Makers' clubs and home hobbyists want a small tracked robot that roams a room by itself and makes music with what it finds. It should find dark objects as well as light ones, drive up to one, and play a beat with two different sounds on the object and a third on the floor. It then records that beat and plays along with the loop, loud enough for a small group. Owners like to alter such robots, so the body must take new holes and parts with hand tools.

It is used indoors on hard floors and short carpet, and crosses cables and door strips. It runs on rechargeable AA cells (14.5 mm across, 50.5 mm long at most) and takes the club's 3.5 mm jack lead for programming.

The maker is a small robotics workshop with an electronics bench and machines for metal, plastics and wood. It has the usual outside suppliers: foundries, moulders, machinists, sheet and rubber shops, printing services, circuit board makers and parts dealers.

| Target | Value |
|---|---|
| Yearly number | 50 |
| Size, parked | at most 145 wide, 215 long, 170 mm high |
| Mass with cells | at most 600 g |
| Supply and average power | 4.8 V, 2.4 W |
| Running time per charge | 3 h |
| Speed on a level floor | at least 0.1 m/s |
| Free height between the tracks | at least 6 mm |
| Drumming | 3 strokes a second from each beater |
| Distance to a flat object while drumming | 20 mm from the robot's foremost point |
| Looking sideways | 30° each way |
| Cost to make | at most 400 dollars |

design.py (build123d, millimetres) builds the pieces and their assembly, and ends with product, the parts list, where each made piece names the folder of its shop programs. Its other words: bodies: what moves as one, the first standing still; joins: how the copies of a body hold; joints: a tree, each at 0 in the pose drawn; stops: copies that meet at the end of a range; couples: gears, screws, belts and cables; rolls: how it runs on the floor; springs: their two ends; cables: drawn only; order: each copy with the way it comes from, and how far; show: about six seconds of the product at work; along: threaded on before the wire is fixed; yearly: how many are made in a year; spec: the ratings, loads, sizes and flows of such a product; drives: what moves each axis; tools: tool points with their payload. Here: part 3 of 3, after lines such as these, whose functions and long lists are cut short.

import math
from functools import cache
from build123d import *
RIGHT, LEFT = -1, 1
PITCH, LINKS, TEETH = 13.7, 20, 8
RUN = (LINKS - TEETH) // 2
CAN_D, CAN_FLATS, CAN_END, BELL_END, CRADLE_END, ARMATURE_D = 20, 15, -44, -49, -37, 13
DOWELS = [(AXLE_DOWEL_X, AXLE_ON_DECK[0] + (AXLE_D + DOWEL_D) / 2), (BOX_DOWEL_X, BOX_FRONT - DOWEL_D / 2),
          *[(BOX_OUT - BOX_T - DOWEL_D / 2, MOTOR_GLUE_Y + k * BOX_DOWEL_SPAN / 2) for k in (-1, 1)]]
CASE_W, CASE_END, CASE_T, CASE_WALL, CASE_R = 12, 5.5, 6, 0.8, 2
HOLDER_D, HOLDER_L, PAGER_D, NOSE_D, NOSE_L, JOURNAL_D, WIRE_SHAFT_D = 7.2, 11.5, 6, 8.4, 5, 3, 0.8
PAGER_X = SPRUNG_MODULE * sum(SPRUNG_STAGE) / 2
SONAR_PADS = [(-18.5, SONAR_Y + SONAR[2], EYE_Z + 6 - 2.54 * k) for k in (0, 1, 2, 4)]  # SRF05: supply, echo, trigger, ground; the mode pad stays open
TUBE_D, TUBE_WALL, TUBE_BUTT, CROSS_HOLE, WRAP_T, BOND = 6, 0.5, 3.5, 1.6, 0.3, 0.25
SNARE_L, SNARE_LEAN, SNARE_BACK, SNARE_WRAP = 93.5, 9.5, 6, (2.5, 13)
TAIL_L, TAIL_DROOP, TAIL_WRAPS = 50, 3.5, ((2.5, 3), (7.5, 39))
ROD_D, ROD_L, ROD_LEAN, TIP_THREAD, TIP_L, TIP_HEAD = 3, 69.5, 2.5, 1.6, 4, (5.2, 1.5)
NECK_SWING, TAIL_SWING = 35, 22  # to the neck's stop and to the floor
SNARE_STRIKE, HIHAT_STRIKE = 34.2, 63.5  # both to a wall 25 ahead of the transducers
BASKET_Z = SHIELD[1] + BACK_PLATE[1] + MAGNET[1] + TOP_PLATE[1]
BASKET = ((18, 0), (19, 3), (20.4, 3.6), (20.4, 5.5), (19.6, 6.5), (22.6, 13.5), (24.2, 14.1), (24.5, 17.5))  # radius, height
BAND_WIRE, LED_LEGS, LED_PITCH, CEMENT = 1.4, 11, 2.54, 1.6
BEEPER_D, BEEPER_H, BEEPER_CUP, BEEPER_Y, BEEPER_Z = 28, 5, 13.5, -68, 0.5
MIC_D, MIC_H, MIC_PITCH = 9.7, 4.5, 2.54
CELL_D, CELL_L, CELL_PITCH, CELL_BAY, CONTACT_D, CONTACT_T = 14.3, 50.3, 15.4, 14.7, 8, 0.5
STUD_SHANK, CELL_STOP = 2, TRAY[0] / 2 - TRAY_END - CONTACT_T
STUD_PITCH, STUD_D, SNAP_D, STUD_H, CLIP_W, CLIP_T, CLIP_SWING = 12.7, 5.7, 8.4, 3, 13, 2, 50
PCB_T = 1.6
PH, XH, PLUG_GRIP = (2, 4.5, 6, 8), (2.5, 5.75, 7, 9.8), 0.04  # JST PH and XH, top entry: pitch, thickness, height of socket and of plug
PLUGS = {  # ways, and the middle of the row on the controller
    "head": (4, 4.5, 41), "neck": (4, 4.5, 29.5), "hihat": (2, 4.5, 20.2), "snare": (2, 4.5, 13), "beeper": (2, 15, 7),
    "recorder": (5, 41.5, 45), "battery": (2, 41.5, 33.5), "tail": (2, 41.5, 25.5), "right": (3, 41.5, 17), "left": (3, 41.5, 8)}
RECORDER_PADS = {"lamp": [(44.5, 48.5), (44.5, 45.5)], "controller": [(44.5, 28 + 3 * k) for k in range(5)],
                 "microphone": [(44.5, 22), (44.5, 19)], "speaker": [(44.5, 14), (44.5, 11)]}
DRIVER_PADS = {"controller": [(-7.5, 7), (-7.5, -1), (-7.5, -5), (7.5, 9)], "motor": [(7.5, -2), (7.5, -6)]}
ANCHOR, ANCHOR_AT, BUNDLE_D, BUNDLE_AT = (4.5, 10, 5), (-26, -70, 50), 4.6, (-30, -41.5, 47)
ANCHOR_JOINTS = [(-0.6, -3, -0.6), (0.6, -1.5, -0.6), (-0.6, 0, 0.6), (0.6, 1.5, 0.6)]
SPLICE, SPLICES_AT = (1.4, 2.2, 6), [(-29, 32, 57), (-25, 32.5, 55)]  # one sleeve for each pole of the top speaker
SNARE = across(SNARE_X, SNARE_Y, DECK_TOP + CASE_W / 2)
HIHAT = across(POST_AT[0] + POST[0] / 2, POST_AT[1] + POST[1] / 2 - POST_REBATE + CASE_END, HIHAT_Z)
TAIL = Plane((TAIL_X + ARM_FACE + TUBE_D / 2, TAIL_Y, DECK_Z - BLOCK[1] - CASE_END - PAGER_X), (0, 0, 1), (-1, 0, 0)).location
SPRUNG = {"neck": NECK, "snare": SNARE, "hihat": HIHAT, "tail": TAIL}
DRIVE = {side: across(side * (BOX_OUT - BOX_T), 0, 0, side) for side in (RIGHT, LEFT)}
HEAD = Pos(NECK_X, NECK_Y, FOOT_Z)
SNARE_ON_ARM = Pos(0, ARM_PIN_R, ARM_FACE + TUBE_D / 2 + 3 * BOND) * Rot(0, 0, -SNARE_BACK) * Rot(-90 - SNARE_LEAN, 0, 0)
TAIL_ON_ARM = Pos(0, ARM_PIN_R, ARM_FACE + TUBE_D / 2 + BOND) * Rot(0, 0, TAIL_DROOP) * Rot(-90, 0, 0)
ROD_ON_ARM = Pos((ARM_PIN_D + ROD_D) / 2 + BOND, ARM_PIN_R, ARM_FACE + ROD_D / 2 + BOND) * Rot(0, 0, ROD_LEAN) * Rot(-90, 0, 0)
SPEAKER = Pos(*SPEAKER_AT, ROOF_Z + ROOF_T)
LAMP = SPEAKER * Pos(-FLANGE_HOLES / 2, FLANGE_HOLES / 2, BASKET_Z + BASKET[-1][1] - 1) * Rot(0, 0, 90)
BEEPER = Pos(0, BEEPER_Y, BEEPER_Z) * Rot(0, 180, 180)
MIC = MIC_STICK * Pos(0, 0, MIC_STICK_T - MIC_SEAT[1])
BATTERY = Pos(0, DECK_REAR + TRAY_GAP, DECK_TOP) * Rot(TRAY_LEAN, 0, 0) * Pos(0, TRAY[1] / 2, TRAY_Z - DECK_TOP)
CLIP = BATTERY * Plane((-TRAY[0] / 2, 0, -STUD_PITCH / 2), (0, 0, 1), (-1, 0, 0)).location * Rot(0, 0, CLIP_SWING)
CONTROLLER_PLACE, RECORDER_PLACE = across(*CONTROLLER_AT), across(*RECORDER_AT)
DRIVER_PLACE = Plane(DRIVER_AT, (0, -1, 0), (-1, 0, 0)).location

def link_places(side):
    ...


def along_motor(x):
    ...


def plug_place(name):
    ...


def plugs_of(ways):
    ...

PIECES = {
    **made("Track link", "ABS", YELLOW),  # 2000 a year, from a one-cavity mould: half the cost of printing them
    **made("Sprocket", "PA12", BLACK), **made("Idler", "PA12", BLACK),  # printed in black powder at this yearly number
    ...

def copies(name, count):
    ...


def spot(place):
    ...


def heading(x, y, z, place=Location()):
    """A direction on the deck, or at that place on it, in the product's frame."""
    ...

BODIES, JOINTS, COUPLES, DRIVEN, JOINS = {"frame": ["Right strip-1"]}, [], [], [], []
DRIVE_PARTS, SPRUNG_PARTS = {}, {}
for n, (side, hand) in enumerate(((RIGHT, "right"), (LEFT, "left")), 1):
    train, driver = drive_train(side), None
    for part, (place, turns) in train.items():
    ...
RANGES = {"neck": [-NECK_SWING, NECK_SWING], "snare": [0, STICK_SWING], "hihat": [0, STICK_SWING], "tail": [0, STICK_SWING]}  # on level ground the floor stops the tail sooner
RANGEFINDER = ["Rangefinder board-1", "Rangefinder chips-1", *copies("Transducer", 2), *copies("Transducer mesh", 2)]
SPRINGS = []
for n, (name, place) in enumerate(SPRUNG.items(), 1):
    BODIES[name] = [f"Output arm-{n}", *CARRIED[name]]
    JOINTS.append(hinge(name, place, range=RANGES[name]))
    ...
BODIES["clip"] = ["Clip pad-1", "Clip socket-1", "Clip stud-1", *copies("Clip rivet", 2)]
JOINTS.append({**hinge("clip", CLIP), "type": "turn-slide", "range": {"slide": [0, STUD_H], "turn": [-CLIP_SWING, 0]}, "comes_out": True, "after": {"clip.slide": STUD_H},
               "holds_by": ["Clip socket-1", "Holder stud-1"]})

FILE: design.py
JOINS += [[a, b, "glue"] for a, b in (
    ("Front board-1", "Front tape-1"), ("Rear board-1", "Rear tape-1"), ("Tower wall-1", "Right strip-1"), ("Divider-1", "Right strip-1"), ("Roof-1", "Tower wall-1"), ("Roof-1", "Divider-1"),
    ("Motor block-1", "Front board-1"), ("Neck cheek-1", "Front board-1"), ("Stick post-1", "Front board-1"), ("Motor block-2", "Left strip-1"), ("Board pillar-1", "Left strip-1"),
    ("Motor block-1", "Right strip-1"), ("Neck cheek-1", "Right strip-1"), ("Stick post-1", "Right strip-1"), ("Neck stop-1", "Front board-1"), ("Neck stop-1", "Clear housing-1"), ("Neck stop-1", "Neck cheek-1"),
    ("Tip screw-1", "Hihat stick-1"),  # screwed in with epoxy on the thread
    ("Driver tape-1", "Tower wall-1"), ("Driver tape-1", "Neck driver board-1"), ("Tie glue-1", "Tower wall-1"),
    ("Clear housing-1", "Motor block-1"), ("Clear housing-1", "Front board-1"), ("Clear housing-2", "Front board-1"), ("Clear housing-3", "Stick post-1"), ("Clear housing-4", "Motor block-2"),
    ("Neck glue-1", "Motor block-1"), ("Neck glue-1", "Front board-1"), ("Post glue-1", "Stick post-1"), ("Post glue-1", "Clear housing-3"), ("Post glue-1", "Lead anchor-1"),
    ("Foot epoxy-1", "Output arm-1"), ("Foot epoxy-1", "Face plate-1"), ("Sensor epoxy-1", "Face plate-1"), ("Sensor epoxy-1", "Rangefinder board-1"),
    ("Snare wrap-1", "Snare stick-1"), ("Tail wrap-1", "Tail stick-1"), ("Tail root wrap-1", "Tail stick-1"),
    ("Shield magnet-1", "Roof-1"), ("Record lamp-1", "Speaker basket-1"), ("Beeper glue-1", "Beeper basket-1"), ("Microphone-1", "Microphone stick-1"),
    ("Battery glue-1", "Right strip-1"), ("Battery glue-1", "Left strip-1"), ("Battery glue-1", "Battery holder-1"), ("Battery glue-1", "Rear board-1"),
    ("Controller board-1", "Left strip-1"), ("Controller board-1", "Board pillar-1"), ("Recorder board-1", "Right strip-1"))]
JOINS += [["Plus contact-1", "Holder stud-1", "crimp"], ["Minus contact-1", "Holder socket-1", "crimp"]]  # riveted through the holder's end by its maker
JOINS += [["Green band-1", "Shield magnet-1", "tie"], ["Bridge chip-1", "Neck driver board-1", "solder"], *[[cell_copy, "Battery holder-1", "snap"] for cell_copy in copies("Cell", 4)]]
SOCKETS = ["Battery socket-1", *[f"{word}-way socket-{k}" for word, ways in (("Two", 2), ("Three", 3), ("Four", 4), ("Five", 5)) for k in range(1, len(plugs_of(ways)) + 1)]]
JOINS += [join for name in SOCKETS for join in ([name, "Controller board-1", "solder"], [name.replace("socket", "plug"), name, "press"])]  # the plugs hold by their friction lock and pull out by hand


def pads(place, points, z, body="frame"):
    """Where leads leave a part: the body, the points and the way out."""
    return body, [(place * Pos(x, y, z)).position for x, y in points], (place * Pos(0, 0, 1)).position - place.position


def plug_pins(name):
    ways, (pitch, _, _, high) = PLUGS[name][0], XH if name == "battery" else PH
    return pads(plug_place(name), [(0, (k - (ways - 1) / 2) * pitch) for k in range(ways)], high - 1)


def pager_tags(name, x=0.0):
    return pads(SPRUNG[name] * Pos(PAGER_X + x, 0, -CASE_T - HOLDER_L) * Rot(180, 0, 0), [(0, -1), (0, 1)], 0)


def one(end, k):
    return end[0], end[1][k:k + 1], end[2]


def outer(end):
    return end[0], [end[1][0], end[1][-1]], end[2]


def leads(d, colours, start, way, end, lane=(0, 0, 1)):
    """Leads side by side through the points of way; a point may give its own direction as three more numbers."""
    wires = []
    for k, colour in enumerate(colours):
        shift = Vector(lane).normalized() * (k - (len(colours) - 1) / 2) * (d + 0.1)
        points = [start[1][k], *[Vector(p[:3]) + shift for p in way], end[1][k]]
        flows = [Vector(p[3:]) if p[3:] else (b - a).normalized() + (c - b).normalized() for p, a, b, c in zip(way, points, points[1:], points[2:])]
        bodies = [start[0], *["frame"] * len(way), end[0]]
        wires.append({"d": d, "finish": f"{colour} plastic", "through": [[body, spot(Pos(p)), heading(*f.normalized())] for body, p, f in zip(bodies, points, [start[2], *flows, -end[2]])]})
    return wires


RED, BLUE, GOLD, GREEN, IVORY = "#d0281c", "#1c5cc0", "#e0b020", "#3c9a34", "#e6dcc0"
CLIP_LEADS = pads(CLIP * Rot(0, 0, -CLIP_SWING) * Pos(2.5, 0, STUD_H + CLIP_T + 0.8) * Rot(0, 60, 0), [(0, -0.8), (0, 1)], 0, "clip")
DRIVER_IN, DRIVER_OUT = (pads(DRIVER_PLACE, DRIVER_PADS[name], PCB_T) for name in ("controller", "motor"))
RECORDER_ENDS = {name: (*pads(RECORDER_PLACE, points, PCB_T)[:2], Vector(1, 1.2, 0).normalized()) for name, points in RECORDER_PADS.items()}
SPLICE_LOW, SPLICE_HIGH = (("frame", [Vector(at) for at in SPLICES_AT], Vector(0, 0, way)) for way in (-1, 1))
SPEAKER_TAGS = pads(SPEAKER * Pos(0, BASKET[2][0] + 3, BASKET_Z + BASKET[2][1] + 0.25) * Rot(-90, 0, 0), [(-3.5, 0), (3.5, 0)], 0)
ANCHORED = [Vector(ANCHOR_AT) + joint for joint in ANCHOR_JOINTS]
MOTOR_TAGS = {side: pads(DRIVE[side] * along_motor(BELL_END - 2).location * Rot(180, 0, 0), [(-6.5 * side, 0), (6.5 * side, 0)], 0) for side in (RIGHT, LEFT)}
TIE_X, TIE_Y, TIE_Z = BUNDLE_AT

# Supply: one rail of 4.8 V from four NiMH cells, 0.5 A running and about 2 A at most, through the snap clip (the only switch)
# to the controller's battery socket (JST XH, 3 A; all others are PH). There a 2 A resettable fuse and a reverse diode guard it
#   track motors (0.15 A running, 0.65 A stalled): TB6612FNG (1.2 A a side, 0.5 ohm) on the controller, three-way sockets "right" and "left", up through the gap in the deck
#   snare, hi-hat and tail motors (0.2 A each): a transistor and a two-way socket each on the controller; snare and hi-hat have a flyback diode
#     with 33 ohm, which brakes the stick as its spring brings it back; the tail has a 12 V zener and runs back free
#   beeper (0.09 A): a transistor, a flyback diode and a two-way socket on the controller, with its supply on the same pin as the sticks'
#   neck motor (0.14 A): L293D on the neck driver, which takes supply and two inputs by the tied blue leads from socket "neck"
#   rangefinder (4 mA): supply, trigger and echo from socket "head", by blue leads to the anchor and fine yellow ones to the head
#     "neck" and "head" have their supply on the same pins and 1 k in the neck's inputs, so that a swap harms nothing
#   recorder (0.3 A at full sound): supply, record, play and sound level from socket "recorder"; it feeds top speaker, lamp and microphone
#   The robot has no brake, encoder, fan or stop button.
# Leads are pressed onto the wood with dabs of hot glue, which are left out; tie and splice sleeves hang on their leads
CABLES = [
    *leads(1.3, [RED], one(CLIP_LEADS, 0), [(-67, 44, 31.5), (-62, 48, 41.5), (-48, 48, 44), (-26, 35, 41), (-4, 23, 34), (17, 16, 39), (27.5, 9, 45)], one(plug_pins("battery"), 0)),
    *leads(1.3, ["black"], one(CLIP_LEADS, 1), [(-72, 46, 36), (-69, 49, 49), (-54, 47, 53), (-28, 37, 45), (-4, 23, 36), (17, 16, 41), (27.5, 9, 47)], one(plug_pins("battery"), 1)),
    *leads(1.1, ["black", RED], MOTOR_TAGS[RIGHT], [(-19, -57.5, -1), (-11, -50, -1), (-9, -24, 0), (-1, -5, 6), (0, -1, 15), (1, 4, 26), (10, 12, 30), (21, 14, 31), (27, 7.5, 30.5)], outer(plug_pins("right")), (0, -1, 1)),
    *leads(1.1, ["black", RED], MOTOR_TAGS[LEFT], [(19, -57.5, -1), (11, -50, -1), (9, -20, -2), (1, 0, 4), (0, 4, 14), (2, 7, 22.5), (11, 13, 25), (21, 14, 23.5), (27, 7.5, 22)], outer(plug_pins("left")), (0, -1, 1)),
    *leads(0.6, [RED, BLUE], pager_tags("tail"), [(31.5, 19, 9, 0, 0, 1), (31.5, 18, 20, 0, 0, 1), (29, 9, 35)], plug_pins("tail"), (0, 1, 0)),
    *leads(0.6, [RED, BLUE], pager_tags("snare"), [(-4, -71, 27), (2, -61, 27), (16, -52, 27), (25, -41, 27)], plug_pins("snare")),
    *leads(0.6, [GOLD, GREEN], pager_tags("hihat"), [(-36.5, -54, 61.5), (-29, -50, 66.5), (-15, -48.5, 66), (2, -47, 52), (17, -44, 36), (24, -39, 34)], plug_pins("hihat")),
    *leads(0.6, [GOLD, GREEN], pager_tags("neck", 1.8), [(0, -86, 13.7, 0, 1, 0), (0, -66, 13.7, 0, 1, 0), (-3, -58, 24), (-18, -57, 34), (-30, -54, 41), (TIE_X - 1.7, TIE_Y - 3, TIE_Z, 0, 1, 0),
                                                         (TIE_X - 1.7, TIE_Y + 2, TIE_Z, 0, 1, 0), (-34.5, -34, 52)], DRIVER_OUT, (1, 0, 1)),
    *[wire for k, (dx, dz, arch) in enumerate(((-0.5, 0.7, [(-37.5, -15, 60), (-37, -24, 52)]), (-0.5, -0.7, [(-37.5, -16, 52), (-36, -27, 48)]),
                                               (0.9, -0.7, [(-37, -17.5, 48), (-33, -27, 43)]), (0.9, 0.7, [(-37.5, -29, 62.5), (-36, -30, 53)])))
      for wire in leads(1.3, [BLUE], one(DRIVER_IN, k), [*arch, (TIE_X + dx, TIE_Y + 2, TIE_Z + dz, 0, -1, 0), (TIE_X + dx, TIE_Y - 4, TIE_Z + dz, 0, -1, 0),
                                                        (-25 + dx, -58 + dx, 44 + dz), (-8, -60 + dx, 39 + dz), (14, -55 + dx, 37 + dz), (27 - dx, -43, 42 + dz)], one(plug_pins("neck"), (1, 0, 2, 3)[k]))],
    *leads(1.1, [BLUE] * 4, ("frame", ANCHORED, Vector(0, 1, 0)), [(-25, -60, 50), (-19, -55.5, 49), (-8, -55, 48), (12, -52, 49), (27, -44, 54)], plug_pins("head")),
    *[wire for k, top in enumerate((68, 65, 63, 60)) for wire in leads(
        0.5, [GOLD], ("neck", [(HEAD * Pos(*SONAR_PADS[k])).position], Vector(0, 1, 0)), [(-28, -92 - k, 57 - 2.5 * k), (-31, -85, 50.5 - k), (-33 - k / 4, -90 + k, 58 - k), (-29.5 - k / 2, -83 - k, top), (-26.5, -71.5 - k, top - 4)],
        ("frame", [ANCHORED[3 - k]], Vector(0, 0, 1)))],
    *leads(1.1, [BLUE, BLUE, IVORY, RED, "black"], RECORDER_ENDS["controller"], [(-16.5, 9, 47.5), (-10, 19, 47), (8, 21, 51), (24, 12, 57), (26, 4, 58.5)], plug_pins("recorder")),
    *leads(1.1, ["black", RED], RECORDER_ENDS["lamp"], [(-17, 10, 62.5), (-18, 14, 71), (-19, 11, 82), (-20, 5, 91), (-29, 0.5, 96)],
           pads(LAMP * Rot(180, 0, 0), [(LED_PITCH / 2, 0), (-LED_PITCH / 2, 0)], LED_LEGS), (0, 1, -0.5)),
    *leads(1.3, [RED], one(RECORDER_ENDS["speaker"], 0), [(-18.2, 10, 27), (-22, 21, 30.5), (-28.5, 30, 43), (-29, 32, 52, 0, 0, 1)], one(SPLICE_LOW, 0)),
    *leads(1.3, [RED], one(RECORDER_ENDS["speaker"], 1), [(-16.8, 10, 25.5), (-20, 21, 29), (-25.5, 30.5, 41), (-25, 32.5, 50, 0, 0, 1)], one(SPLICE_LOW, 1)),
    *leads(1.3, [IVORY], one(SPLICE_HIGH, 0), [(-29, 31.7, 62), (-25, 20, 76), (-17.2, 5.5, 87), (-15.2, 8, 96), (-15.5, 7.5, 104.5)], one(SPEAKER_TAGS, 0)),
    *leads(1.3, [IVORY], one(SPLICE_HIGH, 1), [(-25, 32.2, 60), (-20.5, 20, 73), (-15.6, 5.5, 86.5), (-13.6, 8, 96), (-10.5, 7.5, 104.5)], one(SPEAKER_TAGS, 1)),
    *leads(0.8, ["black", RED], RECORDER_ENDS["microphone"], [(-16, 8, 34), (-10, 10, 32), (-5, 3, 28), (-1, -11, 20), (0, -17, 11), (0, -27, 0.5)],
           pads(MIC * Rot(180, 0, 0), [(-MIC_PITCH / 2, 2), (MIC_PITCH / 2, 2)], 0.2), (1, 0, -1)),
    *leads(0.8, [RED, "black"], pads(BEEPER * Rot(180, 0, 0), [(-1.5, BEEPER_D / 2 - 5), (1.5, BEEPER_D / 2 - 5)], 3.7),
           [(0, -54, 13), (4, -49, 20), (17, -46, 20), (26, -39, 20), (26, -30, 20.7)], plug_pins("beeper"), (1, -1, 0)),
]

TOP, BELOW, AHEAD, BEHIND = heading(0, 0, 1), heading(0, 0, -1), heading(0, -1, 0), heading(0, 1, 0)
OUT = {RIGHT: [-1, 0, 0], LEFT: [1, 0, 0]}


def put(names, way, travel=30):
    return {"put": names if isinstance(names, list) else [names], "from": way, "travel": travel}


def poured(name):
    return {"put": [name], "in_place": "poured"}


def wound(name, how="wound"):
    return {"put": [name], "in_place": how}


def lower_cell_steps():
    """Both pass the tail stick: the first is tipped in from the right, the second goes in against the spring."""
    edge = BATTERY * Pos(CELL_L - CELL_STOP, 0, (CELL_D - CELL_PITCH) / 2)
    return [{"put": ["Cell-1"], "turn": {"at": spot(edge), "axis": heading(0, -1, 0, BATTERY), "angle": 20}, "path": [heading(-CELL_L, 0, -CELL_L / 2, BATTERY)]},
            {"put": ["Cell-2"], "path": [heading(4.2, 0, -14, BATTERY), heading(0, 0, -14, BATTERY)]}]


def track_steps(n, side, hand):
    """On the bench, on a plate with a peg for each wheel: the links are laid round against the run, and the pins pressed in with the plate as the anvil."""
    places, first, last = link_places(side), (n - 1) * LINKS + 1, TEETH // 2 + RUN + 2
    steps = [{"put": [f"Sprocket-{n}"]}]
    for j in range(LINKS):
        k = (last - 1 - j) % LINKS
        if k == TEETH // 2 - 1:
            steps.append(put(f"Idler-{n}", [0, 0, 1], 12))
        way = (places[k] * Pos(0, 0 if k == last else -0.5, -1)).position - places[k].position
        steps.append(put(f"Track link-{first + k}", [round(v, 4) for v in way], 12))
    return [*steps, put(f"{hand.title()} track pins-1", OUT[side])]


def stick_steps(name, butt):
    return [{"put": SPRUNG_PARTS[name]}, put(f"{name.title()} stick-1", heading(0, 0, 1, SPRUNG[name]), 15), poured(f"{name.title()} epoxy-1"), *butt]


ORDER = [
    {"group": "microphone", "steps": [{"put": ["Microphone stick-1"]}, put("Microphone-1", AHEAD, 10)]},
    {"put": ["Right strip-1"]}, put("@microphone", BELOW), put("Left strip-1", OUT[LEFT]), put(copies("Dowel", 2 * len(DOWELS)), TOP, 10), put(["Front tape-1", "Rear tape-1"], TOP), put(["Front board-1", "Rear board-1"], TOP),
    put(["Motor block-1", "Neck cheek-1", "Stick post-1", "Board pillar-1"], TOP), put(["Motor block-2", *copies("Motor tape", 2)], BELOW),
    put(DRIVE_PARTS[RIGHT], BELOW), put(DRIVE_PARTS[LEFT], BELOW), poured("Motor glue-1"), poured("Motor glue-2"),
    {"group": "tail", "steps": stick_steps("tail", [wound("Tail root wrap-1"), wound("Tail wrap-1")])}, put("@tail", BELOW),
    put("Front axle-1", BELOW),
    *[step for n, (side, hand) in enumerate(((RIGHT, "right"), (LEFT, "left")), 1) for step in (
        put(f"Axle sleeve-{n}", OUT[side]), put(f"Spacer washer-{n}", OUT[side]), {"group": f"{hand} crawler", "steps": track_steps(n, side, hand)}, put(f"@{hand} crawler", OUT[side]),
        *[put(f"{piece}-{n}", OUT[side]) for piece in ("Sprocket screw", "End washer", "Axle screw", "Axle dome")])],
    poured("Axle glue-1"), poured("Axle glue-2"),  # with both tracks on: they hold the axle against its dowels, and the sleeves centre it
    poured("Beeper glue-1"), put(["Beeper basket-1", "Beeper cone-1"], BELOW),
    {"group": "hihat", "steps": stick_steps("hihat", [put("Tip screw-1", heading(0, 0, 1, HIHAT * ROD_ON_ARM), 10)])}, put("@hihat", BEHIND),
    {"group": "snare", "steps": stick_steps("snare", [wound("Snare wrap-1")])}, put("@snare", TOP),
    poured("Post glue-1"), wound("Lead anchor-1"),
    {"group": "head", "steps": [{"put": ["Face plate-1"]}, put(RANGEFINDER, BEHIND), wound("Tie wire-1", "tied"), wound("Tie wire-2", "tied"), poured("Sensor epoxy-1")]},
    {"group": "neck", "steps": [{"put": SPRUNG_PARTS["neck"]}, put("@head", TOP), put("Head screw-1", TOP), poured("Foot epoxy-1"), put("Neck stop-1", BEHIND)]},
    put("@neck", TOP), poured("Neck glue-1"),
    {"group": "controller", "steps": [{"put": ["Controller board-1"]}, put(SOCKETS, OUT[LEFT], 10)]}, put("@controller", TOP),
    put("Recorder board-1", TOP), put(["Tower wall-1", "Divider-1"], TOP), put("Roof-1", TOP),
    {"group": "driver", "steps": [{"put": ["Neck driver board-1"]}, put("Bridge chip-1", OUT[RIGHT], 10)]}, put("Driver tape-1", OUT[RIGHT]), put("@driver", OUT[RIGHT]),
    put(["Shield magnet-1", "Speaker yoke-1", "Speaker magnet-1", "Speaker top plate-1", "Speaker basket-1", "Speaker cone-1", "Speaker tags-1"], TOP),
    {"group": "lamp", "steps": [{"put": ["Record lamp-1"]}, put(copies("Lamp sleeve", 2), BELOW, 12)]}, put("@lamp", BELOW, 8),
    poured("Battery glue-1"), put(["Battery holder-1", "Plus contact-1", "Minus contact-1", "Link contact-1", "Holder stud-1", "Holder socket-1"], BEHIND),
    put([name.replace("socket", "plug") for name in SOCKETS], OUT[LEFT], 10), *[wound(name, "threaded") for name in copies("Splice sleeve", 2)], wound("Cable tie-1", "tied"), poured("Tie glue-1"), wound("Green band-1", "tied"),

    *lower_cell_steps(), *[put(f"Cell-{n}", heading(0, 0, 1, BATTERY), 14) for n in (3, 4)], put(BODIES["clip"], OUT[RIGHT]),
]


def beat(seconds, **moves):
    return {"move": moves, "seconds": seconds}


STROKE, RETURN = 0.12, 0.18  # seconds: under power to the wall or floor (the hi-hat needs 0.11), and back on the spring (the snare needs 0.16)
BAR = [beat(STROKE, tail=TAIL_SWING, hihat=HIHAT_STRIKE), beat(RETURN, tail=0, hihat=0), beat(STROKE, snare=SNARE_STRIKE, hihat=HIHAT_STRIKE), beat(RETURN, snare=0, hihat=0)]

product = {
    "name": "Yellow Drum Machine, tracked drumming hobby robot",
    "yearly": 50,
    "pieces": PIECES,
    "bodies": BODIES,
    "joins": JOINS,
    "joints": JOINTS,
    "stops": [{"joint": "neck", "at": end, "between": ["Output arm-1", "Neck stop-1"]} for end in RANGES["neck"]],
    "couples": COUPLES,
    "springs": SPRINGS,
    "drives": DRIVEN,
    "rolls": {"along": [0, -1, 0], "wheels": [["right track", "Sprocket-1"], ["left track", "Sprocket-2"]]},
    "tools": [{"on": f"{name}-1", "at": spot(place * Pos(0, 0, length - TUBE_BUTT)), "payload_kg": 0}
              for name, place, length in (("Snare stick", SNARE * SNARE_ON_ARM, SNARE_L), ("Hihat stick", HIHAT * ROD_ON_ARM, ROD_L), ("Tail stick", TAIL * TAIL_ON_ARM, TAIL_L))],
    "cables": CABLES,
    "order": ORDER,
    "show": [{"move": {"clip.slide": STUD_H}, "seconds": 0.15}, {"move": {"clip.turn": -CLIP_SWING}, "seconds": 0.25}, {"move": {"clip.slide": 0}, "seconds": 0.15},
             beat(0.5, roll=35, neck=NECK_SWING), beat(0.7, roll=80, neck=-NECK_SWING), beat(0.5, roll=110, neck=0), {"light": True, "seconds": 0.2},
             *BAR * 3, beat(0.3, roll=100, neck=NECK_SWING / 2), beat(0.3, roll=110, neck=0), *BAR * 2],
    "spec": {"grams": 470, "size": [128, 192, 150], "volts": 4.8, "watts": 2.4, "run_hours": 3},
}
